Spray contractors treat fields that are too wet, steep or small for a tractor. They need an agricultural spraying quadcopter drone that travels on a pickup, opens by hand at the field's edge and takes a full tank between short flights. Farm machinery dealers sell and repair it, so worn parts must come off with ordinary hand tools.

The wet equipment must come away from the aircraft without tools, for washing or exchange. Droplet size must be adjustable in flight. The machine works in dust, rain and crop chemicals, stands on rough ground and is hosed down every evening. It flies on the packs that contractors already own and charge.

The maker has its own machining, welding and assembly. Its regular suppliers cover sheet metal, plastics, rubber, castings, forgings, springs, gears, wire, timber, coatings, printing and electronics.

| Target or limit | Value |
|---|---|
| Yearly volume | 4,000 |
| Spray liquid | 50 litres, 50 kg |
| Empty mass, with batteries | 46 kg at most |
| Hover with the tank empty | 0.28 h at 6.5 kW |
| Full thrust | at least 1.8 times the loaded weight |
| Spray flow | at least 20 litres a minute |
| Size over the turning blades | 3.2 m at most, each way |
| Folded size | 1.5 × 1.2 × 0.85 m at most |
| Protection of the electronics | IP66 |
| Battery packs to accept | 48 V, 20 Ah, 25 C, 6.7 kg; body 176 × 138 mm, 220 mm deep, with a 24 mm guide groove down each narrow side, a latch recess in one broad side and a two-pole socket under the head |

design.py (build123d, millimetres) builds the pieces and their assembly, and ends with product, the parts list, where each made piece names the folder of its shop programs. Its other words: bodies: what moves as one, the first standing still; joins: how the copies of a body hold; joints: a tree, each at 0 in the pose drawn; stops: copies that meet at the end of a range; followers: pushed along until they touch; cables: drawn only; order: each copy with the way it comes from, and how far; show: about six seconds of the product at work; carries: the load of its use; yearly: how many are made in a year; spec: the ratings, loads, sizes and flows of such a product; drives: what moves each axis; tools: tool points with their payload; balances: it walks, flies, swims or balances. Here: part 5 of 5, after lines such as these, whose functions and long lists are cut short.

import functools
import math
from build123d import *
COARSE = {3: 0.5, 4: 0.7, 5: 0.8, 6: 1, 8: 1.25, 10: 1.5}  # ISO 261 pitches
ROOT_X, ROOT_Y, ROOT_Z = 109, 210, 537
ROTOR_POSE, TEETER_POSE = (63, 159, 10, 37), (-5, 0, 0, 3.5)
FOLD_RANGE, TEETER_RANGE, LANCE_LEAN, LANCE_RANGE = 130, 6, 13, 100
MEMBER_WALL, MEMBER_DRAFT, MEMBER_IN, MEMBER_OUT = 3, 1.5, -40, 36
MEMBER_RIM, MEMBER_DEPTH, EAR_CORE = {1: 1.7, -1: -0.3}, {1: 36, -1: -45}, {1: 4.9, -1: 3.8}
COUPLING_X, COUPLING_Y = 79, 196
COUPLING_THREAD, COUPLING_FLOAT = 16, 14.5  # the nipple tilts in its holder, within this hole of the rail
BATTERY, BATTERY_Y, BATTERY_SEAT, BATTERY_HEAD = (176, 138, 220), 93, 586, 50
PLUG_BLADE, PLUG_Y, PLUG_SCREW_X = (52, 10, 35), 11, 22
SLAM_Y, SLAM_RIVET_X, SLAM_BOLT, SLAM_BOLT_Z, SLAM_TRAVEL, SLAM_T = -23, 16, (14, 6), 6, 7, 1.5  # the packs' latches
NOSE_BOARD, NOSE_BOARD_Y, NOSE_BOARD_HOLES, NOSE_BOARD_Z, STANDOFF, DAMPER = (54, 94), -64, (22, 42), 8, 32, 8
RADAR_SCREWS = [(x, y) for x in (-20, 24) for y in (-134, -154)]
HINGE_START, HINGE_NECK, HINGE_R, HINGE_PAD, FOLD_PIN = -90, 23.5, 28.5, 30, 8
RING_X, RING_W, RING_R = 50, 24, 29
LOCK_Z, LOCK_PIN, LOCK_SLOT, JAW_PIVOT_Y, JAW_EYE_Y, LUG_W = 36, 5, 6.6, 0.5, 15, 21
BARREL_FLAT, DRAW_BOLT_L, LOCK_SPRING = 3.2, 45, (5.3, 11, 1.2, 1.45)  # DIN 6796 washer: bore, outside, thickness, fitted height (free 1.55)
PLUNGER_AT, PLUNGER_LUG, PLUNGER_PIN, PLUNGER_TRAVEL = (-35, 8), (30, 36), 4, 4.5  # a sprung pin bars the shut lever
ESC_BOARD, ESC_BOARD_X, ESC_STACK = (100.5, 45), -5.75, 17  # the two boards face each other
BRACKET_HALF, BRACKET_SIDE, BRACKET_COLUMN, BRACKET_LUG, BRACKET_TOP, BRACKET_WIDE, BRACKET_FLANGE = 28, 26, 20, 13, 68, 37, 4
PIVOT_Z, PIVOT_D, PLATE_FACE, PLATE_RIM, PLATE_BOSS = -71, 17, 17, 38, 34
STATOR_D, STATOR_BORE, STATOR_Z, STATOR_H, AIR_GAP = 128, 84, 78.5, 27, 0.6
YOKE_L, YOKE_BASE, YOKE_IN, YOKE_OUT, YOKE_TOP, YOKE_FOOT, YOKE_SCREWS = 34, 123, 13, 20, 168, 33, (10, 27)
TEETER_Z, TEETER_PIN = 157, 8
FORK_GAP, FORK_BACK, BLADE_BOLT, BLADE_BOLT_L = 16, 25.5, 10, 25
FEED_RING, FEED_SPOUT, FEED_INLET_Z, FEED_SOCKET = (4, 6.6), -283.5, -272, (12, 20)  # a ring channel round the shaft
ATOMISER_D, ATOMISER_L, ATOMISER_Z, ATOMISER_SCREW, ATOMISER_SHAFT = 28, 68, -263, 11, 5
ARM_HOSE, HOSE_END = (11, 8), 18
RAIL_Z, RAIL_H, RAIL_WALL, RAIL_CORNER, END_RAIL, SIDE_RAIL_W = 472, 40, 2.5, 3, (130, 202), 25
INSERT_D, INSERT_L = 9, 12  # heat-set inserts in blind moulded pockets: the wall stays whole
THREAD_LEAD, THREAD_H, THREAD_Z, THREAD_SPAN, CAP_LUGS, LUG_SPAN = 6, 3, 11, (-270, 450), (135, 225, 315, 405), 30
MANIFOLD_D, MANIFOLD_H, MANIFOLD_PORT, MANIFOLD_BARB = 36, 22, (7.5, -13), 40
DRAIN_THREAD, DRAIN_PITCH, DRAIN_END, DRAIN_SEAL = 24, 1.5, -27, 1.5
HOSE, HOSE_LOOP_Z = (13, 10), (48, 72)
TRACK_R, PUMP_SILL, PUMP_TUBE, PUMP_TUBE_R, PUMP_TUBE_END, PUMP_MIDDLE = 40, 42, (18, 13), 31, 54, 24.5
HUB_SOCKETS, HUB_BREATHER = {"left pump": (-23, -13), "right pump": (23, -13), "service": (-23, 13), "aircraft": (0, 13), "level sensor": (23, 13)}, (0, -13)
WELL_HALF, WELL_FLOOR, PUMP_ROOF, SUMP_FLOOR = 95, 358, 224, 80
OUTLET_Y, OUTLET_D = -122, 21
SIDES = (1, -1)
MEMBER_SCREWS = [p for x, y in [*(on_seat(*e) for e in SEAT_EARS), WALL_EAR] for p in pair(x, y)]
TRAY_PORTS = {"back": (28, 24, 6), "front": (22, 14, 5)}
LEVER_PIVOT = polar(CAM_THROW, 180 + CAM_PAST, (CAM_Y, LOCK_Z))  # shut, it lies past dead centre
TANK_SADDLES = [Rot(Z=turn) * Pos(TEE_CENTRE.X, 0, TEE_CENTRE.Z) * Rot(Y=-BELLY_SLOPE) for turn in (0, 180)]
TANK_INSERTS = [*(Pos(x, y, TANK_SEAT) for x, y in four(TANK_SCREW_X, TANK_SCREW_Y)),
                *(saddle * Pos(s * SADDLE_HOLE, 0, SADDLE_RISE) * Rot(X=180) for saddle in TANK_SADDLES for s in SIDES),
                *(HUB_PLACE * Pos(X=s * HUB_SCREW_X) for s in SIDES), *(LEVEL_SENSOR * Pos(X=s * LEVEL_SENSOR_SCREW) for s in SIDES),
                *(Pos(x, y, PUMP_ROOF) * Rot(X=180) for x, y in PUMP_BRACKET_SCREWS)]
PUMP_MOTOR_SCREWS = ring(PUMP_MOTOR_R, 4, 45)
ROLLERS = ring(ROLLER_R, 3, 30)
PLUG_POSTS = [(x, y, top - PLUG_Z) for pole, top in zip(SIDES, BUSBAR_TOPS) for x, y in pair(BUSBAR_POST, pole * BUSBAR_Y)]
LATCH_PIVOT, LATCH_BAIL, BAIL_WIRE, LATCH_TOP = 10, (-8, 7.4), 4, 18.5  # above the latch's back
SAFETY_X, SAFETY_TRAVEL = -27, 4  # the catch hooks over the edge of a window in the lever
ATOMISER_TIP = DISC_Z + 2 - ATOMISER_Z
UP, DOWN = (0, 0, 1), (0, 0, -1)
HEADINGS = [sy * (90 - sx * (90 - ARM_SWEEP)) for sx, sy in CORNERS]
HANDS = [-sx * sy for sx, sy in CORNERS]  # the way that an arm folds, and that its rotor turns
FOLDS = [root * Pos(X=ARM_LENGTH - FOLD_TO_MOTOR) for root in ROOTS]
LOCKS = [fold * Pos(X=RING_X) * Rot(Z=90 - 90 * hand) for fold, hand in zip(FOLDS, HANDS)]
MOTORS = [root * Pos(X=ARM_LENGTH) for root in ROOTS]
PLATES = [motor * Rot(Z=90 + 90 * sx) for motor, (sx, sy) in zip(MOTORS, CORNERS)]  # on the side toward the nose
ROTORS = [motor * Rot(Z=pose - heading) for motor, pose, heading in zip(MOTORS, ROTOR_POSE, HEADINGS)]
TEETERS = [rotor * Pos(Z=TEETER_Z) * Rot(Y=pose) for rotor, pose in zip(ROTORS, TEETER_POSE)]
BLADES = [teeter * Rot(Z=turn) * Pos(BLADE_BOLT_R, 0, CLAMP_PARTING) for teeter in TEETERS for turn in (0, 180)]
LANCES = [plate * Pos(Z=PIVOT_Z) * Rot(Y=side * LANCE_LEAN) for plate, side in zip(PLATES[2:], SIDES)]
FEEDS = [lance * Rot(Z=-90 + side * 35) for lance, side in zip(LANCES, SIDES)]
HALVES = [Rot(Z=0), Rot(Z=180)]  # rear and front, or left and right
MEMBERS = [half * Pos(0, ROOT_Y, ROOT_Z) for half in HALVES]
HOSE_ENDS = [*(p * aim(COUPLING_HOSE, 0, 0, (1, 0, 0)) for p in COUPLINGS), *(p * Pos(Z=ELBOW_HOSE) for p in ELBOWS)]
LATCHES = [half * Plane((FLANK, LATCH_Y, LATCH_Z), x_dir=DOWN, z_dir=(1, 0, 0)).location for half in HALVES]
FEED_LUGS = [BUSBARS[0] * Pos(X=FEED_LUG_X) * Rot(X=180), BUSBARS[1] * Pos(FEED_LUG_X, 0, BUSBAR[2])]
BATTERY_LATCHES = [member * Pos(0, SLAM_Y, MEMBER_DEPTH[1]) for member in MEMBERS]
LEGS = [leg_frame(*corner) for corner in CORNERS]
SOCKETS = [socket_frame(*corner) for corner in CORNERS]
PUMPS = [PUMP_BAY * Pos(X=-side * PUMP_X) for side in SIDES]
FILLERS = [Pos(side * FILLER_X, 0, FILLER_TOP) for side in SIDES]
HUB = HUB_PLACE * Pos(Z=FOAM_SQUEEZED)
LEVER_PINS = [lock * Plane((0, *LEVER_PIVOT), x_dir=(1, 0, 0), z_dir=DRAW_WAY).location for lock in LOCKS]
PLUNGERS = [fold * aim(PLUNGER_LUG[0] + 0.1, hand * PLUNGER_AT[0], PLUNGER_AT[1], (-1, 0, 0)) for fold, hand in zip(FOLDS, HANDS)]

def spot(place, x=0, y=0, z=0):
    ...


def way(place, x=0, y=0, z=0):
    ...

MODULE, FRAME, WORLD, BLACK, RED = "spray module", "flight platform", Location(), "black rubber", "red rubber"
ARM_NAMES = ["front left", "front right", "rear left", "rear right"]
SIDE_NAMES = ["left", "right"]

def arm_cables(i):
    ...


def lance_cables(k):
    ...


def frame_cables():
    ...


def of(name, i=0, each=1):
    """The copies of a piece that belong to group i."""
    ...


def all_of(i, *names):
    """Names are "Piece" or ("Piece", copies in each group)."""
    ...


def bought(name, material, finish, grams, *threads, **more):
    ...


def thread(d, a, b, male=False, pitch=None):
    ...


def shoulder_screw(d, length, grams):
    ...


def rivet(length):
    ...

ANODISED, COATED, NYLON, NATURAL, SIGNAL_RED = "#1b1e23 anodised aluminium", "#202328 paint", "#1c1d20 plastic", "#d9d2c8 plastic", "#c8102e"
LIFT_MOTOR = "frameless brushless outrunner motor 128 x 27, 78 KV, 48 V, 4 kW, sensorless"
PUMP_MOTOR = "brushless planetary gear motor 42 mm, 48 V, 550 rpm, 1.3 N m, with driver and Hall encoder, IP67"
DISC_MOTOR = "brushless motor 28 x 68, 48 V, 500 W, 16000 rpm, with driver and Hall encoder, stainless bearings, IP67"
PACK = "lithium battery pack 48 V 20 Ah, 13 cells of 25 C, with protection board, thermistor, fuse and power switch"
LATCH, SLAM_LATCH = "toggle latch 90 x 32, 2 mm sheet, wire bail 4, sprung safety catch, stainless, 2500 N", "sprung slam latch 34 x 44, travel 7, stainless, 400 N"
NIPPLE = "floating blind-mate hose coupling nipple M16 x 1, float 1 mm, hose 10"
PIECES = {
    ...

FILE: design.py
    "Bearing spacer": bought("ground spacer ring 20 x 25 x 9", "steel", "steel", 12),
    **{name: {"bought": f"ISO2338 {size}", "finish": "stainless steel"} for name, size in (("Roller pin", "6x35"), ("Lance peg", "6x20"))},
    **{name: bought(f"knurled pin 5 x {length}, knurl 6 long at one end", "stainless steel 304", "stainless steel", 3.4) for name, length in (("Clasp pin", 20), ("Draw bolt pin", RING_W))},
    "Bearing outer ring": {"bought": "BEARING 6004"}, "Bearing inner ring": {"bought": "BEARING 6004"}, "Lance insert": {"bought": "INSERT M8x12"},
    "Roller bearing outer ring": {"bought": "BEARING 696"}, "Roller bearing inner ring": {"bought": "BEARING 696"},
    "Catch rivet": rivet(8), "Latch rivet": rivet(8), "Strap rivet": rivet(10), "Hinge rivet": rivet(10), "Sleeve rivet": rivet(12), "Saddle rivet": rivet(8), "Battery latch rivet": rivet(8),
    "Push rivet": bought("fir-tree push rivet 4 x 10, split shank", "PA6", NYLON, 0.3),
    "Fold pin": shoulder_screw(FOLD_PIN, 2 * HINGE_PAD, 31), "Teeter pin": shoulder_screw(TEETER_PIN, 2 * YOKE_OUT, 23), "Root bolt, thread lock": shoulder_screw(BLADE_BOLT, BLADE_BOLT_L, 28),
    "Fold bush": bought("wrapped bronze bush 8 x 10 x 5", "phosphor bronze", "bronze", 1.2),
    "Teeter bush": bought("flanged plain bush 8 x 10 x 10, flange 15, plastic", "filled pa6 with solid lubricant", "dark grey plastic", 0.55),
    "Root washer": bought("PTFE friction washer 10 x 32 x 1", "PTFE", "dark grey plastic", 1.6),
    "Circlip": bought("shaft circlip DIN 471 20 x 1.2, groove 19 x 1.3", "spring steel", "blackened spring steel", 1.3),
    "Draw bolt": bought(f"eye bolt DIN 444 LB M5 x {DRAW_BOLT_L}, threaded to the eye, stainless", "stainless steel 304", "stainless steel", 8, thread(5, (0, 0, 9), (0, 0, DRAW_BOLT_L), True)),
    "Tank insert": bought("blind heat-set insert M5, 9 x 12, knurled and grooved", "stainless steel 316", "stainless steel", 4.2, thread(5, (0, 0, 0), (0, 0, 1 - INSERT_L))),
    "Grommet": bought("grommet for a 12 mm hole, bore 10", "rubber EPDM", BLACK, 0.5), "Cable bush": bought("edge protecting grommet bush for a 37 mm bore", "PA6", NYLON, 2),
    "Phase socket": bought("solder-on bullet socket 8 mm, right angle, 170 A, 300 A for 10 s", "copper", "gold", 11),
    "Phase plug": bought("insulated bullet plug 8 mm for 16 mm2, 170 A, 300 A for 10 s", "copper", NYLON, 9),
    "Link post": bought("solder-on power post 9 x 17, M5, 250 A", "copper", "tin", 8, thread(5, (0, 0, 0), (0, 0, 10))),
    "Stacking header": bought("board stacking header 2 x 10, pitch 1.27, surface mount", "LCP", NYLON, 0.7), "Stacking socket": bought("board socket 2 x 10, pitch 1.27, surface mount", "LCP", NYLON, 0.3),
    "Board spacer": bought("hexagon standoff M3 x 17, male and female", "brass", "nickel", 3.6, thread(3, (0, 0, 0), (0, 0, 7)), thread(3, (0, 0, ESC_STACK), (0, 0, ESC_STACK + 6), True)),
    **{f"{use} {half}": bought(f"sealed keyed power connector, {kind}, {poles}", "PA6 with plated copper", NYLON, grams)
       for use, poles, grams in (("Arm", "2 + 4 poles, 80 V 120 A, 250 A for 10 s", 9), ("Atomiser", "2 + 2 poles, 80 V 20 A", 2)) for half, kind in (("socket", "board socket"), ("plug", "right-angle plug"))},
    **{f"Tray {port} grommet": bought(f"membrane grommet {wide} x {high}, pierced for each lead", "rubber EPDM", BLACK, 2) for port, (wide, high, _) in TRAY_PORTS.items()},
    "Motor stator": bought(LIFT_MOTOR, "laminated silicon steel", "steel", 760), "Motor windings": bought(LIFT_MOTOR, "copper", "copper", 330),
    "Motor rotor": bought(LIFT_MOTOR, "steel ring with neodymium magnets", "#3a3b3e paint", 560),
    "Pump motor": bought(PUMP_MOTOR, "steel", "#b9b6b0 paint", 400, *(thread(4, (x, y, 0), (x, y, -8)) for x, y in PUMP_MOTOR_SCREWS)), "Pump shaft": bought(PUMP_MOTOR, "stainless steel", "stainless steel", 30),
    "Atomiser motor": bought(DISC_MOTOR, "aluminium", "aluminium", 200, *(thread(3, (0, s * ATOMISER_SCREW, 0), (0, s * ATOMISER_SCREW, 5)) for s in SIDES)),
    "Atomiser shaft": bought(DISC_MOTOR, "stainless steel", "stainless steel", 13, thread(3, (0, 0, ATOMISER_TIP), (0, 0, ATOMISER_TIP + 8))),
    "Hand screw": bought("wing knob 38, M8 x 16 stud", "PA6 on stainless steel", NYLON, 18, thread(8, (0, 0, 0), (0, 0, -16), True)),
    "Battery": bought(PACK, "lithium cells in a plastic case", "#3c3e42 plastic", 6700),
    "Battery plug": bought("keyed twin blade battery connector 60 V, 2 x 300 A, 2 x 500 A for 10 s, four M8 posts", "PBT with plated copper", NYLON, 240,
                           *(thread(3, (s * PLUG_SCREW_X, 0, 0), (s * PLUG_SCREW_X, 0, -6)) for s in SIDES), *(thread(8, (x, y, end), (x, y, end + 12)) for x, y, end in PLUG_POSTS)),
    "Cable lug": bought("tubular cable lug 16 mm2, M6", "copper", "tin", 7), "Feed lug": bought("ring terminal 2.5 mm2, M5, bent 45 degrees", "copper", "tin", 1.5),
    "Box grommet": bought("membrane grommet 30 x 38, pierced for each lead", "rubber EPDM", BLACK, 3), "Vent patch": bought("self-adhesive membrane vent 10 mm on a polyester carrier ring, IP67", "PET", "white plastic", 0.05),
    "Beam pin": bought("slotted spring pin ISO 8752 6 x 10, heavy duty, stainless", "stainless spring steel", "stainless steel", 1.3),
    "Post sleeve": bought("flanged compression limiter for M5, 7.5 x 3.4, flange 12", "stainless steel 304", "stainless steel", 1.3),
    "Root bush": bought("plain bush 10 x 16 x 13.6, stainless, PTFE lined", "stainless steel 304", "stainless steel", 13),
    "Feed fuse": bought("sealed in-line fuse 15 A 58 V", "PA6", NYLON, 3),
    "Antenna": bought("wideband rod antenna for 4G or Wi-Fi, M10 stud", "ASA", NYLON, 45, thread(10, (0, 0, 0), (0, 0, -5), True, 1)),
    "RTK antenna": bought("active helical GNSS antenna, 3.3 V 20 mA, 33 dB, M10 stud", "ASA", NYLON, 45, thread(10, (0, 0, 0), (0, 0, -5), True, 1)),
    "Radar": bought("obstacle radar 1.5 to 80 m, 12 V 10 W, IP67", "ASA", "#24272c plastic", 520, *(thread(4, (x, y, 0), (x, y, 8)) for x, y in RADAR_SCREWS)),
    "Camera": bought("sealed flange network camera 23 mm, H.264, USB host, 12 V 1.5 W", "aluminium", "#6d7a84 plastic", 25), "Spotlight": bought("sealed flange LED spotlight 23 mm, 12 V 3 W", "aluminium", "#e8e6da plastic", 22),
    "Terrain sensor": bought("terrain radar with downward camera, 12 V 3 W, IP67", "ASA", NYLON, 60),
    "Level sensor": bought("radar liquid level sensor 60 GHz, 0.02 to 1 m, serial output, 5 V 0.5 W, IP67", "ABS", NYLON, 30),
    "Drain plug": bought("drain plug M24 x 1.5 with suction strainer, 40 mesh", "PP", NYLON, 8, thread(DRAIN_THREAD, (0, 0, 0), (0, 0, 8), True, DRAIN_PITCH)),
    "Drain seal": bought("flat sealing washer 24 x 30 x 1.8", "rubber EPDM", BLACK, 0.5),
    "Navigation light": bought("sealed LED marker light 12 V 0.5 W, self-adhesive", "PC", "#58b884 plastic", 5),
    "Thermal pad": bought("thermal pad 68 x 43 x 1, 6 W/mK, self-adhesive", "acrylate rubber", "grey rubber", 9),

    "Standoff": bought(f"hexagon standoff M3 x {STANDOFF}, aluminium", "aluminium", "aluminium", 2, thread(3, (0, 0, 0), (0, 0, STANDOFF))),
    "Board damper": bought("vibration mount 7.5 x 8, M3 stud and tapped hole, 30 Shore A", "silicone on steel ends", "grey rubber", 1.2, thread(3, (0, 0, 0), (0, 0, -6), True),
                           thread(3, (0, 0, DAMPER), (0, 0, DAMPER - 3.6))),
    "Module socket": bought("circular connector socket, 6 poles, 60 V 15 A, keyed, push-pull lock, IP67", "PA6", NYLON, 18), "Module plug": bought("circular connector plug, 6 poles, 60 V 15 A, keyed, push-pull lock, IP67", "PA6", NYLON, 25),
    "Box connector": bought("sealed panel connector 12 mm with its keyed plug, 4 poles, 8 A", "PA6", NYLON, 8, thread(12, (0, 0, 0), (0, 0, -7), True, 0.75)),
    "Connector nut": bought("thin panel nut M12x0.75, hexagon 14, 2 thick, brass", "brass", "nickel", 0.9, thread(12, (0, 0, 0), (0, 0, 2), pitch=0.75)),
    **{f"Latch {part}": bought(LATCH, "stainless steel", "stainless steel", grams) for part, grams in (("base", 28), ("lever", 33), ("bail", 12), ("catch", 5))},
    "Battery latch": bought(SLAM_LATCH, "stainless steel", "stainless steel", 18), "Battery latch bolt": bought(SLAM_LATCH, "stainless steel", "stainless steel", 14),
    "Catch plate": bought("catch plate for toggle latch 90, 2 mm sheet, stainless, 2500 N", "stainless steel", "stainless steel", 11),
    "Rail plug": bought("tube plug 40 x 40", "LDPE", NYLON, 7),
    "Strainer": bought("tank filler strainer basket 160 mm, stainless mesh", "PP", "grey plastic", 70), "Cap vent": bought("push-in tank breather valve 20 mm", "PP", SIGNAL_RED + " plastic", 9),
    "Nipple holder": bought(NIPPLE, "acetal", NYLON, 4, thread(COUPLING_THREAD, (0, 0, 0), (0, 0, 7), True, 1)), "Coupling nipple": bought(NIPPLE, "acetal", NYLON, 5),
    "Coupling socket": bought("blind-mate hose coupling elbow M16 x 1 with O-ring and lead-in cone, hose 8", "acetal", NYLON, 12, thread(COUPLING_THREAD, (0, 0, MEMBER_DEPTH[-1] + MEMBER_WALL), (0, 0, MEMBER_DEPTH[-1]), True, 1)),
    "Hose reducer": bought("barbed hose reducer 13 to 10", "PP", NYLON, 3), "Hose clip": bought("ear hose clip 14, stainless", "stainless steel", "stainless steel", 1.5),
    "Feed elbow": bought("barbed elbow, stem 8, hose 8", "PA6", NYLON, 2), "Hose holder": bought("strap clamp 37 with a holder for hose 11", "PA6", NYLON, 2),
    "Arm hose end": bought("wire-reinforced spray hose 8 x 11, bend radius 20", "rubber EPDM", BLACK, 1), "Arm hose clip": bought("ear hose clip 12, stainless", "stainless steel", "stainless steel", 1.3),
    "Pump tube": bought("peristaltic pump hose 13 x 18", "TPE", "#e3d9b8 rubber", 25, tube=PUMP_TUBE[0]), "Pump tube clip": bought("ear hose clip 19, stainless", "stainless steel", "stainless steel", 2),
    **{name: bought("spray hose 10 x 13", "rubber EPDM", BLACK, grams, tube=HOSE[0]) for name, grams in (("Left suction hose", 16), ("Right suction hose", 16), ("Riser hose", 34))},
}

BODIES, JOINTS, STOPS, JOINS, DRIVES = {MODULE: []}, [], [], [], []


def joint(name, on, body, members, place, axis, kind="hinge", **more):
    BODIES[body] = members
    JOINTS.append({"name": name, "type": kind, "on": on, "moves": body, "at": spot(place), "axis": way(place, *axis), **more})


def join(kind, first, second):
    """Joins each of the first copies to each of the second."""
    JOINS.extend([a, b, kind] for a in first for b in second)


def put(names, place=WORLD, x=0, y=0, z=0, **more):
    """A step of assembly: the copies come from (x, y, z) away, as place has its axes."""
    move = way(place, x, y, z)
    return {"put": [names] if isinstance(names, str) else names, **({"from": move.normalized(), "travel": move.length} if move.length else {}), **more}


def from_both_sides(names, place, **move):
    half = len(names) // 2
    return [put(names[:half], place, **move), put(names[half:], place, **{axis: -far for axis, far in move.items()})]


def group(name, steps, place=WORLD, **move):
    return [{"group": name, "steps": steps}, put("@" + name, place, **move)]


LEVER_RANGE, BOLT_RANGE, CLASP_RANGE, BLADE_RANGE, LATCH_RANGE, BAIL_OPEN = 130, 212, 186, 91, 158, 155
CAP_TURN = 720
PARKED = {f"{name} rotor": (hand * (90 + heading - pose) + splay) % 360 for name, hand, heading, pose, splay in zip(ARM_NAMES, HANDS, HEADINGS, ROTOR_POSE, (0, 0, 28, 28))}  # hubs across their arms
BLADES_FOLDED = {f"blade {k + 1} fold": 90 * SIDES[k % 2] for k in range(8)}
LOCK_OPEN = {"plunger": PLUNGER_TRAVEL, "lever": 105, "draw bolt": 50, "clasp": 160}
BLADE_COPIES = [*of("Propeller blade CCW", 0, 2), *of("Propeller blade CW", 0, 4), *of("Propeller blade CCW", 1, 2)]
UNLATCHED = {f"{name} {part}": angle for name in SIDE_NAMES for part, angle in (("latch catch", SAFETY_TRAVEL), ("latch", 120), ("bail", BAIL_OPEN))}
joint("module swap", MODULE, FRAME,
      all_of(0, ("Lower cross member", 2), ("Upper cross member", 2), ("Member screw, thread lock", 16), ("Side beam", 2), ("Beam screw, thread lock", 8), ("Handle post", 4), ("Post screw, thread lock", 8),
             ("Handle grip", 2), ("Grip screw, nylon patch", 4), ("Antenna", 2), ("RTK antenna", 2), ("Coupling socket", 2), ("Arm hose end", 2), ("Arm hose clip", 2), "Module socket", ("Latch base", 2), ("Latch rivet", 4), ("Battery guide", 4), ("Guide screw, nylon patch", 8), "Busbar box",
             "Busbar lid", ("Box screw, nylon patch", 2), "Battery plug", ("Plug screw, nylon patch", 2), ("Busbar", 2), ("Busbar screw, nylon patch", 4), ("Busbar foot screw", 2), ("Cable lug", 8), ("Feed lug", 2),
             "Feed fuse", ("Lug screw, nylon patch", 4), ("Feed screw, nylon patch", 2), "Lid gasket", ("Box grommet", 2), ("Vent patch", 2), ("Beam pin", 16), ("Post sleeve", 8), ("Battery latch", 2), ("Battery latch rivet", 4),
             "Tray back grommet", "Tray front grommet", "Nose bracket", ("Nose screw, thread lock", 4), "Nose tray",
             "Nose hood", ("Tray screw, nylon patch", 4), "Power board", ("Standoff", 4), ("Board damper", 4), "Hood gasket", ("Bezel screw", 4),
             "Flight controller board", ("Flight board screw, nylon patch", 4), "Camera pod", ("Pod screw", 2), "Camera", "Spotlight", "Radar", ("Radar screw, nylon patch", 4),
             "Terrain sensor", ("Sensor screw, nylon patch", 2), ("Inner arm tube", 4), ("Hinge body", 4), ("Hinge rivet", 8), ("Fold pin", 4), ("Fold nut", 4), ("Clasp pin", 4), ("Lock plunger", 4)),
      Pos(Z=RAIL_Z + RAIL_H / 2), UP, "slide", range=[0, 140], after=UNLATCHED | {"module plug": 15}, comes_out=True,
      holds_by="hand")  # hands hold it while it is lifted; seated, the two latches do
joint("module plug", FRAME, "module plug", ["Module plug-1"], MEMBERS[0] * Pos(Y=MEMBER_OUT), (0, 1, 0), "slide", range=[0, 15], comes_out=True)
STOPS += [{"joint": "module swap", "at": 0, "between": ["Lower cross member-1", "End rail-1"]}, {"joint": "module plug", "at": 0, "between": ["Module plug-1", "Module socket-1"]}]
for i, name in enumerate(ARM_NAMES):
    one = lambda piece: f"{piece}-{i + 1}"
    parked = {f"{name} rotor": PARKED[f"{name} rotor"], **dict(list(BLADES_FOLDED.items())[2 * i:2 * i + 2])}
    unlocked = {f"{name} {part}": angle for part, angle in LOCK_OPEN.items()}
    joint(f"{name} fold", FRAME, f"{name} arm",
          all_of(i, "Hinge sleeve", ("Fold bush", 2), ("Sleeve rivet", 2), "Outer arm tube", "Cable bush", "Controller saddle", ("Saddle rivet", 4), "Controller gasket", "Controller case", ("Grommet", 3), ("Case screw, thread lock", 4), "Thermal pad",
                 "Saddle screw, thread lock", "Bridge board", ("Phase socket", 3), ("Phase plug", 3), ("Link post", 2), ("Link screw, nylon patch", 2), "Stacking header", "Stacking socket", ("Board spacer", 4),
                 "Arm socket", "Arm plug", "Atomiser socket", "Controller board", ("Controller board screw, nylon patch", 4), "Navigation light", "Terminal cover", "Push rivet", "Motor bracket", ("Pinch screw, thread lock", 2), "Pivot plate",
                 ("Plate screw, nylon patch", 2), "End guard", ("Guard screw, nylon patch", 2), "Motor base", ("Motor screw, thread lock", 4), ("Bearing outer ring", 2), "Motor stator", "Motor windings"),
          FOLDS[i], (0, 0, HANDS[i]), range=[0, FOLD_RANGE], after=parked | unlocked, holds_by=[one("Lock clasp"), one("Hinge sleeve")])
    joint(f"{name} clasp", FRAME, f"{name} clasp", all_of(i, "Lock clasp", "Draw bolt pin"), LOCKS[i] * Pos(0, JAW_PIVOT_Y, -LOCK_Z), (-1, 0, 0),
          range=[0, CLASP_RANGE], after=dict(list(unlocked.items())[:3]), holds_by=[one("Lock lever"), one("Hinge body")])
    joint(f"{name} draw bolt", f"{name} clasp", f"{name} draw bolt", all_of(i, "Draw bolt", ("Lock spring", 2), "Lever pin", "Draw bolt nut"), LOCKS[i] * Pos(0, JAW_EYE_Y, LOCK_Z), (-1, 0, 0),
          range=[0, BOLT_RANGE], after=dict(list(unlocked.items())[:2]), holds_by=[one("Lock lever"), one("Hinge body")])
    joint(f"{name} lever", f"{name} draw bolt", f"{name} lever", of("Lock lever", i), LOCKS[i] * Pos(0, *LEVER_PIVOT), (-1, 0, 0), range=[0, LEVER_RANGE],
          after={f"{name} plunger": PLUNGER_TRAVEL}, holds_by=[one("Lock lever"), one("Hinge body")])
    joint(f"{name} plunger", FRAME, f"{name} plunger", of("Lock plunger pin", i), PLUNGERS[i], UP, "slide", range=[0, PLUNGER_TRAVEL])
    joint(f"{name} rotor", f"{name} arm", f"{name} rotor",
          all_of(i, "Motor rotor", "Motor bell", "Motor shaft", "Circlip", ("Bearing inner ring", 2), "Bearing spacer", "Wave washer", "Motor cover", ("Motor cover screw, nylon patch", 3), "Hub yoke", ("Yoke screw, thread lock", 4), "Teeter pin", "Teeter nut"),
          MOTORS[i] * Pos(Z=STATOR_Z + STATOR_H / 2), (0, 0, HANDS[i]))
    joint(f"{name} teeter", f"{name} rotor", f"{name} hub", all_of(i, "Hub clamp", ("Teeter bush", 2), ("Root washer", 4), ("Root bolt, thread lock", 2)), TEETERS[i], (0, 1, 0),
          range=[-TEETER_RANGE - TEETER_POSE[i], TEETER_RANGE - TEETER_POSE[i]], holds_by="load")
    for k in (2 * i, 2 * i + 1):
        joint(f"blade {k + 1} fold", f"{name} hub", f"blade {k + 1}", [BLADE_COPIES[k], *of("Root bush", k)], BLADES[k], UP, range=[-BLADE_RANGE, BLADE_RANGE],
              holds_by=[f"Root washer-{2 * k + 1}", BLADE_COPIES[k]])
        join("glue", of("Root bush", k), [BLADE_COPIES[k]])
    STOPS += [{"joint": f"{name} fold", "at": 0, "between": [one("Hinge sleeve"), one("Hinge body")]}, {"joint": f"{name} lever", "at": 0, "between": [one("Lock lever"), one("Hinge body")]}]
    DRIVES.append({"joint": f"{name} rotor", "by": [one("Motor stator"), one("Motor rotor")], "rated": 18, "peak": 36, "speed": 2400 * 6})  # the peak is that of full thrust
    for kind, first, second in [("glue", "Inner arm tube", "Hinge body"), ("glue", "Outer arm tube", "Hinge sleeve"), ("glue", "Controller saddle", "Outer arm tube"),
                                ("press", ("Fold bush", 2), "Hinge sleeve"), ("press", "Clasp pin", "Hinge body"),
                                ("press", "Draw bolt pin", "Lock clasp"), ("glue", "Navigation light", "Controller case"), ("clamp", "Motor bracket", "Outer arm tube"),
                                ("press", ("Bearing outer ring", 2), "Motor base"), ("press", ("Bearing inner ring", 2), "Motor shaft"), ("glue", "Motor stator", "Motor base"),
                                ("glue", "Motor rotor", "Motor bell"), ("press", "Motor shaft", "Motor bell"), ("press", ("Teeter bush", 2), "Hub clamp"),
                                ("glue", "Thermal pad", "Controller case"), ("press", "Cable bush", "Outer arm tube"),
                                ("solder", ("Phase socket", 3), "Bridge board"), ("solder", ("Link post", 2), "Bridge board"), ("solder", "Stacking header", "Bridge board"),
                                ("solder", "Stacking socket", "Controller board"), ("solder", "Arm socket", "Controller board"), ("solder", "Atomiser socket", "Controller board"),
                                ("press", "Arm plug", "Arm socket"), ("crimp", "Arm hose clip", "Arm hose end"), ("press", ("Post sleeve", 2), "Handle post"), ("snap", "Push rivet", "Outer arm tube"), ("snap", "Push rivet", "Terminal cover")]:
        join(kind, all_of(i, first), all_of(i, second))
    join("clamp", of("Upper cross member", 1 - i // 2), of("Inner arm tube", i))
    for plug, socket in zip(of("Phase plug", i, 3), of("Phase socket", i, 3)):
        join("press", [plug], [socket])
    if i >= 2:  # only the rear arms carry atomisers
        BODIES[f"{name} arm"] += of("Atomiser plug", i - 2)
        join("press", of("Atomiser plug", i - 2), of("Atomiser socket", i))

SUCTION = ["Left suction hose-1", "Right suction hose-1"]
for k, name in enumerate(SIDE_NAMES):
    one = lambda piece: f"{piece}-{k + 1}"
    joint(f"{name} lance", f"{ARM_NAMES[k + 2]} arm", f"{name} lance",
          all_of(k, "Lance head", "Lance insert", "Lance peg", "Lance tube", "Atomiser barrel", "Barrel bolt", "Barrel nut", "Feed piece", "Feed elbow", "Hose holder", "Atomiser motor", ("Atomiser screw, nylon patch", 2))
          + all_of(k + 2, "Arm hose end", "Arm hose clip"),
          LANCES[k] * Pos(Y=BRACKET_SIDE), (0, -SIDES[k], 0), range=[0, LANCE_RANGE], after={f"{name} hand screw": 180}, holds_by=[one("Hand screw"), f"Pivot plate-{k + 3}"])
    joint(f"{name} hand screw", f"{name} lance", f"{name} hand screw", of("Hand screw", k), LANCES[k] * Pos(Y=PLATE_BOSS), (0, 1, 0), "screw", pitch=COARSE[8], range=[0, 3960], comes_out=True)
    joint(f"{name} atomiser", f"{name} lance", f"{name} disc", all_of(k, "Atomiser shaft", "Atomiser disc", "Disc screw, thread lock"), FEEDS[k] * Pos(Z=ATOMISER_Z), UP)
    joint(f"{name} pump", MODULE, f"{name} pump carrier", all_of(k, "Pump shaft", ("Roller carrier", 2), ("Roller pin", 3), ("Roller bearing inner ring", 6)), PUMPS[k], (0, 0, SIDES[k]))
    for n, (x, y) in enumerate(ROLLERS, 3 * k + 1):
        joint(f"roller {n}", f"{name} pump carrier", f"roller {n}", all_of(n - 1, "Pump roller", ("Roller bearing outer ring", 2)), PUMPS[k] * Pos(x, y, PUMP_MIDDLE), UP)
        join("press", of("Roller bearing outer ring", n - 1, 2), of("Pump roller", n - 1))
    joint(f"{name} cap", MODULE, f"{name} cap", all_of(k, "Tank cap", "Cap vent", "Cap gasket"), FILLERS[k] * Pos(Z=THREAD_Z), UP, "screw", pitch=THREAD_LEAD, range=[0, CAP_TURN], comes_out=True)
    joint(f"battery {k + 1}", FRAME, f"battery {k + 1}", of("Battery", k), HALVES[k] * Pos(0, BATTERY_Y, BATTERY_SEAT), UP, "slide", range=[0, 240], comes_out=True,
          after={f"battery latch {k + 1}": SLAM_TRAVEL}, holds_by=[one("Battery latch bolt"), one("Battery")])
    joint(f"battery latch {k + 1}", FRAME, f"battery latch {k + 1}", of("Battery latch bolt", k), BATTERY_LATCHES[k] * Pos(Z=SLAM_BOLT_Z), (0, 1, 0), "slide", range=[0, SLAM_TRAVEL])
    joint(f"{name} latch catch", FRAME, f"{name} latch catch", of("Latch catch", k), LATCHES[k] * Pos(SAFETY_X, 0, 4), (-1, 0, 0), "slide", range=[0, SAFETY_TRAVEL])
    joint(f"{name} latch", FRAME, f"{name} latch", of("Latch lever", k), LATCHES[k] * Pos(Z=LATCH_PIVOT), (0, 1, 0), range=[0, LATCH_RANGE], after={f"{name} latch catch": SAFETY_TRAVEL, f"{name} bail": BAIL_OPEN},
          holds_by=[one("Latch bail"), one("Catch plate")])  # a hand lifts the lever a little first, and then swings the slack bail off its hook
    joint(f"{name} bail", f"{name} latch", f"{name} bail", of("Latch bail", k), LATCHES[k] * Pos(LATCH_BAIL[0], 0, LATCH_BAIL[1]), (0, -1, 0), range=[-2, 160],
          holds_by=[one("Latch bail"), one("Catch plate")])
    STOPS += [{"joint": f"{name} lance", "at": at, "between": [one("Lance peg"), f"Pivot plate-{k + 3}"]} for at in (0, LANCE_RANGE)]
    STOPS.append({"joint": f"battery {k + 1}", "at": 0, "between": [one("Battery"), one("Battery guide")]})
    DRIVES += [{"joint": f"{name} atomiser", "by": [one("Atomiser motor"), one("Atomiser shaft")], "rated": 0.3, "peak": 0.45, "speed": 16000 * 6},  # the pump's full flow takes 0.295 N m
               {"joint": f"{name} pump", "by": [one("Pump motor"), one("Pump shaft")], "rated": 1.3, "peak": 2.6, "speed": 550 * 6}]  # 20 ml a turn: 11 litres a minute
    for kind, first, second in [("press", "Lance insert", "Lance head"),  # pressed in hot, so that the nylon flows into its knurl
                                ("press", "Lance peg", "Lance head"), ("glue", "Lance tube", "Lance head"), ("glue", "Feed piece", "Atomiser barrel"),
                                ("glue", "Atomiser motor", "Atomiser barrel"), ("glue", "Feed elbow", "Feed piece"), ("clamp", "Hose holder", "Atomiser barrel"),
                                ("press", ("Roller pin", 3), ("Roller carrier", 2)), ("snap", "Cap vent", "Tank cap"), ("press", ("Rail plug", 2), "End rail"),
                                # The gasket is stretched over its seat, and every hose over its barb
                                ("press", "Cap gasket", "Tank cap"), ("press", ("Hose reducer", 2), "Pump tube"), ("press", "Riser hose", "Nipple holder"), ("press", "Arm hose end", "Coupling socket"),
                                ("crimp", ("Pump tube clip", 2), "Pump tube")]:
        join(kind, all_of(k, first), all_of(k, second))
    join("weld", of("End rail", k), of("Side rail", 0, 2) + of("Leg socket", 1 - k, 2))
    for level, shell in enumerate(("Lower cross member", "Upper cross member")):
        for end in range(2):
            join("press", of("Beam pin", 4 * level + 2 * k + end, 2), of("Side beam", k) + of(shell, (k + end) % 2))
    join("press", [SUCTION[k]], ["Sump manifold-1", f"Hose reducer-{2 * k + 1}"])
    join("press", of("Riser hose", k), [f"Hose reducer-{2 * k + 2}"])
    join("press", of("Arm hose end", k + 2), of("Feed elbow", k))
    join("crimp", [f"Hose clip-{2 * k + 1}", f"Hose clip-{k + 5}"], [SUCTION[k]])
    join("crimp", [f"Hose clip-{2 * k + 2}", f"Hose clip-{k + 7}"], of("Riser hose", k))
join("press", of("Tank insert", 0, len(TANK_INSERTS)), of("Tank"))
join("weld", all_of(0, "Sump manifold", ("Filler neck", 2)), of("Tank"))  # the manifold on a hot plate, the necks by spinning
join("glue", ["Feed fuse-1", "Vent patch-1"], of("Busbar box"))
join("glue", ["Vent patch-2", "Hood gasket-1", "Nose bracket-1"], of("Nose tray"))  # the tray is bedded in sealant, which closes its screw holes
join("glue", ["Vent patch-3", "Box gasket-1"], of("Pump board box"))
join("snap", of("Nose hood"), of("Nose tray"))


def pump_steps(k):
    p, near, far = PUMPS[k], *of("Roller carrier", k, 2)
    carrier = [put(near), put(of("Roller pin", k, 3), p, z=20)]
    for n in range(3 * k, 3 * k + 3):
        bearings = [put(all_of(2 * n + end, "Roller bearing outer ring", "Roller bearing inner ring"), p, z=15 * SIDES[end]) for end in range(2)]
        carrier += group(f"roller {n + 1}", [put(of("Pump roller", n)), *bearings], p, z=40)
    carrier.append(put(far, p, z=30))
    return [put(all_of(k, "Pump motor", "Pump shaft"), p, z=-70), put(of("Pump housing", k), p, z=60), put(of("Pump motor screw, nylon patch", k, 4), p, z=60), *group(f"carrier {k + 1}", carrier, p, z=60),
            *group(f"pump tube {k + 1}", [put(of("Pump tube", k)), put(of("Pump tube clip", k, 2), z=-20), put(of("Hose reducer", k, 2), z=-20)], p, z=50), put(of("Pump cover", k), p, z=20), put(of("Pump cover screw", k, 3), p, z=20)]


def module_steps():
    struts = ["Landing strut B-1", "Landing strut A-1", "Landing strut A-2", "Landing strut B-2"]
    steps = [put("End rail-1"), put(of("Side rail", 0, 2), y=-20), put("End rail-2", y=-20), put(of("Leg socket", 0, 4), z=-20), put(all_of(0, ("Nipple holder", 2), ("Coupling nipple", 2)), z=-70),
             put(of("Pilot pin", 0, 2), z=50), put(of("Pilot screw, thread lock", 0, 2), z=-20)]
    for k, half in enumerate(HALVES):
        steps += [*from_both_sides(of("Rail plug", k, 2), half, x=20), put(all_of(k, "Catch plate", "Guide strap"), half, x=20), put(all_of(k, ("Catch rivet", 2), ("Strap rivet", 2)), half, x=20)]
    box = [put("Pump board box-1"), put(of("Box connector", 0, len(HUB_SOCKETS)), HUB, z=20), put([*of("Connector nut", 0, len(HUB_SOCKETS)), "Vent patch-3"], HUB, z=-35), put("Pump board-1", HUB, z=-30),
           put(of("Pump board screw", 0, 4), HUB, z=-30), put("Box gasket-1", HUB, z=-20)]
    tank = [put("Tank-1"), *(put(of("Tank insert", n), place, z=20) for n, place in enumerate(TANK_INSERTS)), put("Sump manifold-1", z=-20), put(of("Filler neck", 0, 2), z=20),
            *group("drain plug", [put("Drain plug-1"), put("Drain seal-1", z=40)], z=-40), put("Level sensor-1", z=40), put(of("Tank screw, nylon patch", 5, 2), z=40),
            *group("pump board box", box, y=40), put(of("Tank screw, nylon patch", 4, 2), y=40),
            *group("pumps", [put("Pump bracket-1"), *pump_steps(0), *pump_steps(1)], z=-130), put(of("Tank screw, nylon patch", 4, 3), z=-120)]
    steps += [*group("tank", tank, z=-150), put(of("Tank screw, nylon patch", 0, 4), z=60)]
    for k, saddle in enumerate(TANK_SADDLES):
        steps += [*group(f"brace {k + 1}", [put(of("Brace", k)), put(of("Tank saddle", k), y=320)], saddle, z=-40), put(of("Tank screw, nylon patch", k + 2, 2), saddle, z=-40)]
    for i, (place, hand) in enumerate(zip(LEGS, HANDS)):
        steps += [put(struts[i], place, z=-80), put(of("Socket bolt", i), SOCKETS[i], y=-hand * 55), put(of("Socket nut", i), SOCKETS[i], y=hand * 10),
                  put(all_of(i, "Tee half A", "Foot half A"), place, x=25), put(all_of(i, "Tee half B", "Foot half B"), place, x=-25),
                  put(all_of(i, ("Leg bolt", 4), "Brace bolt"), place, x=hand * 55), put(all_of(i, ("Leg nut", 4), "Brace nut"), place, x=-hand * 12)]
    steps += [put([*SUCTION, *of("Riser hose", 0, 2)], in_place="threaded"), put(of("Hose clip", 0, 8), in_place="opened"), put(of("Strainer", 0, 2), z=150)]
    for k, filler in enumerate(FILLERS):
        steps += [{"group": f"cap {k + 1}", "steps": [put(of("Tank cap", k)), put(of("Cap gasket", k), z=-30), put(of("Cap vent", k), z=20)]},
                  put(f"@cap {k + 1}", path=[(0, 0, THREAD_LEAD * CAP_TURN / 360), (0, 0, 40)], lead=THREAD_LEAD, at=spot(filler))]
    return steps


def motor_steps(i):
    m, r = MOTORS[i], ROTORS[i]
    rotor = [put(of("Motor bell", i)), put(of("Motor shaft", i), m, z=60), put(of("Motor rotor", i), m, z=-50), put(of("Motor cover", i), m, z=20), put(of("Motor cover screw, nylon patch", i, 3), m, z=20),
             put(of("Hub yoke", i), m, z=20), put(of("Yoke screw, thread lock", i, 4), m, z=70)]
    return [put(of("Motor base", i)), put(all_of(2 * i, "Bearing outer ring", "Bearing inner ring"), m, z=-30), put(of("Bearing spacer", i), m, z=40),
            put(all_of(2 * i + 1, "Bearing outer ring", "Bearing inner ring"), m, z=30), put(of("Wave washer", i), m, z=20), put(all_of(i, "Motor stator", "Motor windings"), m, z=50), *group(f"rotor {i + 1}", rotor, r, z=60), put(of("Circlip", i), in_place="opened")]


def propeller_steps(i):
    t = TEETERS[i]
    steps = [put(of("Hub clamp", i)), *from_both_sides(of("Teeter bush", i, 2), t, y=20)]
    for k in (2 * i, 2 * i + 1):
        bushed = group(f"blade {k + 1}", [put(BLADE_COPIES[k]), put(of("Root bush", k), BLADES[k], z=20)], BLADES[k], x=50)
        steps += [put(of("Root washer", k, 2), BLADES[k], x=50), *bushed, put(of("Root bolt, thread lock", k), t, z=40)]
    return [*group(f"propeller {i + 1}", steps, ROTORS[i], z=60), put(of("Teeter pin", i), t, y=60), put(of("Teeter nut", i), t, y=-20)]


def lance_steps(k):
    p, f = LANCES[k], FEEDS[k]
    atomiser = [put(of("Feed piece", k)), put(of("Feed elbow", k), f, x=15), put(all_of(k, "Atomiser motor", "Atomiser shaft"), f, z=60),
                put(of("Atomiser screw, nylon patch", k, 2), f, z=-20), put(of("Atomiser disc", k), f, z=-20), put(of("Disc screw, thread lock", k), f, z=-20)]
    lance = [put(of("Lance head", k)), put(all_of(k, "Lance insert", "Lance peg"), p, y=25), put(of("Lance tube", k), p, z=-40),
             *group(f"barrel {k + 1}", [put(of("Atomiser barrel", k)), put(of("Hose holder", k), p, z=90)], p, z=-40),
             put(of("Barrel bolt", k), f, y=50), put(of("Barrel nut", k), f, y=-12), *group(f"atomiser {k + 1}", atomiser, f, z=-80)]
    return [*group(f"lance {k + 1}", lance, p, y=-30), put(of("Hand screw", k), p, y=25), put(of("Arm hose end", k + 2), f, z=60),
            put(of("Arm hose clip", k + 2), in_place="opened")]


def arm_steps(i):
    m, lock, plate = MOTORS[i], LOCKS[i], PLATES[i]
    bridge = [put(of("Bridge board", i)), put(all_of(i, ("Phase socket", 3), ("Link post", 2), "Stacking header"), m, z=-20)]
    board = [put(of("Controller board", i)), put(of("Stacking socket", i), m, z=20), put(all_of(i, "Arm socket", "Atomiser socket"), m, z=-20)]
    # The plugs are drawn up through the saddle on their leads' slack and mated before the case goes down.
    controller = [put(of("Controller case", i)), put(of("Grommet", i, 3), m, x=10), put(of("Thermal pad", i), m, z=-40), *group(f"bridge {i + 1}", bridge, m, z=-40), put(of("Board spacer", i, 4), m, z=-40),
                  *group(f"board {i + 1}", board, m, z=-40), put(all_of(i, ("Controller board screw, nylon patch", 4), ("Link screw, nylon patch", 2)), m, z=-20), put(of("Navigation light", i), m, x=-15),
                  put(of("Controller gasket", i), m, z=-20), put(of("Arm plug", i) + (of("Atomiser plug", i - 2) if i >= 2 else []), m, z=-15)]
    outer = [put(of("Hinge sleeve", i)), *from_both_sides(of("Fold bush", i, 2), m, z=15),
             *group(f"tube {i + 1}", [put(of("Outer arm tube", i)), put(of("Cable bush", i), m, x=-20)], m, x=70), *from_both_sides(of("Sleeve rivet", i, 2), m, y=20),
             put(of("Controller saddle", i), m, x=290), *from_both_sides(of("Saddle rivet", i, 4), m, y=20), put(of("Saddle screw, thread lock", i), m, z=-15),
             *group(f"controller {i + 1}", controller, m, z=45),
             *from_both_sides(of("Case screw, thread lock", i, 4), m, y=20), put(of("Terminal cover", i), m, x=160), put(of("Motor bracket", i), m, x=80),
             put(of("Pinch screw, thread lock", i, 2), plate, y=40), *group(f"motor {i + 1}", motor_steps(i), m, z=20), put(of("Motor screw, thread lock", i, 4), m, z=-25),
             put(of("Phase plug", i, 3), path=[way(m, x=45), way(m, y=130)]), put(of("Push rivet", i), m, z=-20),
             put(of("End guard", i), m, x=30), *from_both_sides(of("Guard screw, nylon patch", i, 2), m, y=20), put(of("Pivot plate", i), plate, y=20), put(of("Plate screw, nylon patch", i, 2), plate, y=20)]
    lever = [put(of("Lock lever", i)), put(of("Lever pin", i), lock, x=35), *(put(copy, lock, z=25) for copy in all_of(i, ("Lock spring", 2), "Draw bolt nut")),
             put(of("Draw bolt", i), LEVER_PINS[i], z=-35)]
    return [put(of("Inner arm tube", i)), put(of("Hinge body", i), m, x=60), *from_both_sides(of("Hinge rivet", i, 2), m, y=20), *group(f"outer arm {i + 1}", outer, lock, y=70),
            put(of("Fold pin", i), m, z=80), put(of("Fold nut", i), m, z=-20), put(of("Lock clasp", i), lock, y=30), put(of("Clasp pin", i), m, x=30),
            *group(f"lever {i + 1}", lever, lock, y=-60), put(of("Draw bolt pin", i), lock, x=30), put(all_of(i, "Lock plunger", "Lock plunger pin"), m, x=-15)]


def nose_steps():
    pod = [put("Camera pod-1"), put(["Camera-1", "Spotlight-1"], y=-40), put(of("Bezel screw", 0, 4), y=-20)]
    tray = [put("Nose tray-1"), put("Tray back grommet-1", y=10), put("Tray front grommet-1", y=-10), put("Vent patch-2", z=150)]
    return [put("Nose bracket-1", y=-30), put(of("Nose screw, thread lock", 0, 4), y=-30), *group("camera pod", pod, x=-30), put(of("Pod screw", 0, 2), x=20), put("Radar-1", z=30), put(of("Radar screw, nylon patch", 0, 4), z=-20),
            put("Terrain sensor-1", z=-20), put(of("Sensor screw, nylon patch", 0, 2), z=-20), *group("tray", tray, z=160), put("Power board-1", z=150), put(of("Tray screw, nylon patch", 0, 4), z=-25), put(of("Standoff", 0, 4), z=150),
            put(of("Board damper", 0, 4), z=120), put("Flight controller board-1", z=120), put(of("Flight board screw, nylon patch", 0, 4), z=120), put("Hood gasket-1", z=30), put("Nose hood-1", z=50)]


def platform_steps():
    bars = [put("Battery plug-1")]
    for k, lug in enumerate(FEED_LUGS):
        bar = [put(of("Busbar", k)), put(of("Feed lug", k), lug, z=10), put(of("Feed screw, nylon patch", k), lug, z=15)]
        bars += [*group(f"busbar {k + 1}", bar, z=-40), put(of("Busbar screw, nylon patch", k, 2), z=-30)]
    box = [put("Busbar box-1"), *from_both_sides(of("Box grommet", 0, 2), WORLD, x=10), put(["Feed fuse-1", "Vent patch-1"], z=70), *group("busbars", bars, z=80), put(of("Busbar foot screw", 0, 2), z=70)]
    steps = [put("Lower cross member-1"), put(of("Coupling socket", 0, 2), z=60), *(put(of(name, k), HOSE_ENDS[k], z=20) for k in range(2) for name in ("Arm hose end", "Arm hose clip")),
             put(of("Side beam", 0, 2), z=60), put("Lower cross member-2", z=-60),
             put(of("Beam pin", 0, 8), z=-20), put(of("Beam screw, thread lock", 0, 8), z=-20), *from_both_sides(of("Battery guide", 0, 4), WORLD, x=-20),
             *from_both_sides(of("Guide screw, nylon patch", 0, 8), WORLD, x=-20), *group("busbar box", box, z=80), put("Module socket-1", z=30)]
    for i in range(4):
        steps += group(f"arm {i + 1}", arm_steps(i), z=40)
    # The arms' leads are drawn along the beams into the open box before the members and the lid close.
    steps += [put(of("Cable lug", 0, 4), z=60), put(of("Cable lug", 1, 4), z=60), put(of("Lug screw, nylon patch", 0, 4), z=70), put("Lid gasket-1", z=50), put("Busbar lid-1", z=50),
              put(all_of(0, ("Box screw, nylon patch", 2), ("Plug screw, nylon patch", 2)), z=50),
              put(of("Upper cross member", 0, 2), z=50), put(of("Beam pin", 1, 8), z=20), put(of("Member screw, thread lock", 0, 2 * len(MEMBER_SCREWS)), z=50)]
    for k in range(2):
        handle = [put(of("Handle grip", k)), *from_both_sides(of("Handle post", k, 2), WORLD, y=20), *from_both_sides(of("Grip screw, nylon patch", k, 2), WORLD, y=70), put(of("Post sleeve", k, 4), z=20)]
        steps += [*group(f"handle {k + 1}", handle, z=30), put(of("Post screw, thread lock", k, 4), z=130)]
    return steps + [put(all_of(0, ("Antenna", 2), ("RTK antenna", 2)), z=20), *nose_steps()]


def final_steps():
    steps = [*group("flight platform", platform_steps(), z=80), put("Module plug-1", y=20)]
    for k, half in enumerate(HALVES):
        steps += [put(all_of(k, "Latch base", "Latch lever", "Latch bail", "Latch catch"), half, x=20, z=-20), put(of("Latch rivet", k, 2), half, x=25), *lance_steps(k),
                  put(all_of(k, "Battery latch", "Battery latch bolt"), z=30), put(of("Battery latch rivet", k, 2), z=30),
                  put(of("Battery", k), z=340, aside={f"Battery latch bolt-{k + 1}": way(half, y=SLAM_TRAVEL)})]
    return steps + [step for i in range(4) for step in propeller_steps(i)]


def each(names, **moves):
    return {f"{name} {part.replace('_', ' ')}": value for name in names for part, value in moves.items()}


def spray_flows(k):
    """From the sump through the pump to the arm's root, and from the lance's hose to the ring channel."""
    side = SIDES[k]
    mouths = [((side * MANIFOLD_PORT[0], OUTLET_Y + 18, SUMP_FLOOR + MANIFOLD_PORT[1]), (side * COUPLING_X, COUPLING_Y, ROOT_Z - 6), 6),
              (spot(HOSE_ENDS[k + 2], z=HOSE_END - 3), spot(FEEDS[k], FEED_RING[1] + 1, 0, FEED_INLET_Z), 5)]
    return [{"of": "water", "bar": 1, "in": a, "out": b, "bore": bore} for a, b, bore in mouths]


ROTOR_THRUST = 540  # N, the motor's peak rating
SHOW = [
    {"move": {name: angle + 1080 for name, angle in PARKED.items()} | each(SIDE_NAMES, atomiser=2880, pump=720) | {f"roller {n + 1}": -2520 * SIDES[n // 3] for n in range(6)}, "seconds": 3.3, "steady": True},
    {"move": BLADES_FOLDED | each(ARM_NAMES, plunger=PLUNGER_TRAVEL), "seconds": 0.6},
    {"move": each(SIDE_NAMES, hand_screw=180) | each(ARM_NAMES, lever=LOCK_OPEN["lever"]), "seconds": 0.4},
    {"move": each(SIDE_NAMES, lance=LANCE_RANGE) | each(ARM_NAMES, draw_bolt=LOCK_OPEN["draw bolt"]), "seconds": 0.6},
    {"move": each(SIDE_NAMES, hand_screw=0) | each(ARM_NAMES, clasp=LOCK_OPEN["clasp"]), "seconds": 0.5},
    {"move": each(ARM_NAMES[:2], fold=FOLD_RANGE) | each(ARM_NAMES[2:], fold=50), "seconds": 1},
    {"move": each(ARM_NAMES[2:], fold=110), "seconds": 0.6},
]

product = {
    "name": "Agricultural spraying quadcopter drone",
    "yearly": 4000,
    "pieces": PIECES,
    "bodies": BODIES,
    "joins": JOINS,
    "joints": JOINTS,
    "stops": STOPS,
    "followers": [{"joint": f"{name} bail", "between": all_of(k, "Latch bail", "Catch plate"), "toward": -1} for k, name in enumerate(SIDE_NAMES)],
    "drives": DRIVES,
    "tools": [{"on": "Tank-1", "at": [0, 0, WELL_FLOOR], "payload_kg": 50}],
    "balances": True,
    # Rails. 48 V: two 13-cell 25 C packs, 500 A each, each with its switch, fuse and protection board, through the battery plug to two busbars: 265 A in the loaded hover, 870 A for seconds at full thrust.
    #   Each arm: 48 V, 65 A in the loaded hover, 215 A at full thrust, by a pair of 16 mm2 leads and a plug to its controller board, which makes its own 12 V 1 A and 3.3 V.
    #   Nose: 48 V 5.5 A from the busbars (15 A in-line fuse) to the power board; 12 V 2 A from its converter (2 A fuse) to the flight controller, which makes 3.3 V 2 A, 3.8 V 3 A for the modem, and 1.8 V.
    #   Module: 48 V 4.5 A from the power board (8 A fuse) by the module plug to the pump board, which makes 5 V 0.5 A and 3.3 V.
    # Lift motors, 4 kW each: the arm's bridge board, by three 16 mm2 leads with plugs; a phase carries 107 A rms in the loaded hover and 240 A at the 36 N m peak. They are sensorless:
    #   the rotor's angle is worked out from the three phase voltages and the three shunts, which are read both ways to 410 A.
    # Atomisers, 500 W each with driver and Hall encoder: a 20 A fuse and a PWM line of the rear controller boards, by a plug and a four-core lead down each lance.
    # Pumps, 95 W each with driver and Hall encoder: a 4 A fuse and a PWM line of the pump board, by four-core leads from its box. Level sensor: the same box, 5 V.
    # Obstacle radar, terrain radar, camera and spotlight: 12 V plugs of the flight controller; the camera's video goes by USB to the 4G modem. Lights: 12 V plugs of the controller boards.
    # Antennas: coax to the flight controller, which feeds the two RTK antennas 3.3 V.
    # Commands go by CAN. Stop: the remote's stop command, or a lost link after landing, drops the ARMED line in each arm's grey lead; the packs' buttons cut all power. No brakes or fans.
    "cables": [*(c for i in range(4) for c in arm_cables(i)), *(c for k in range(2) for c in lance_cables(k)), *frame_cables()],
    "order": module_steps() + final_steps(),
    "show": SHOW,
    "carries": [{"on": ["Tank-1"], "newtons": 490}],
    "spec": {"grams": 46000, "volts": 48, "watts": 6500, "run_hours": 0.28, "ip": 66,
             "loads": [{"on": f"Hub clamp-{i + 1}", "newtons": ROTOR_THRUST, "way": UP, "at": spot(teeter)} for i, teeter in enumerate(TEETERS)],
             "flows": [flow for k in range(2) for flow in spray_flows(k)]},
}
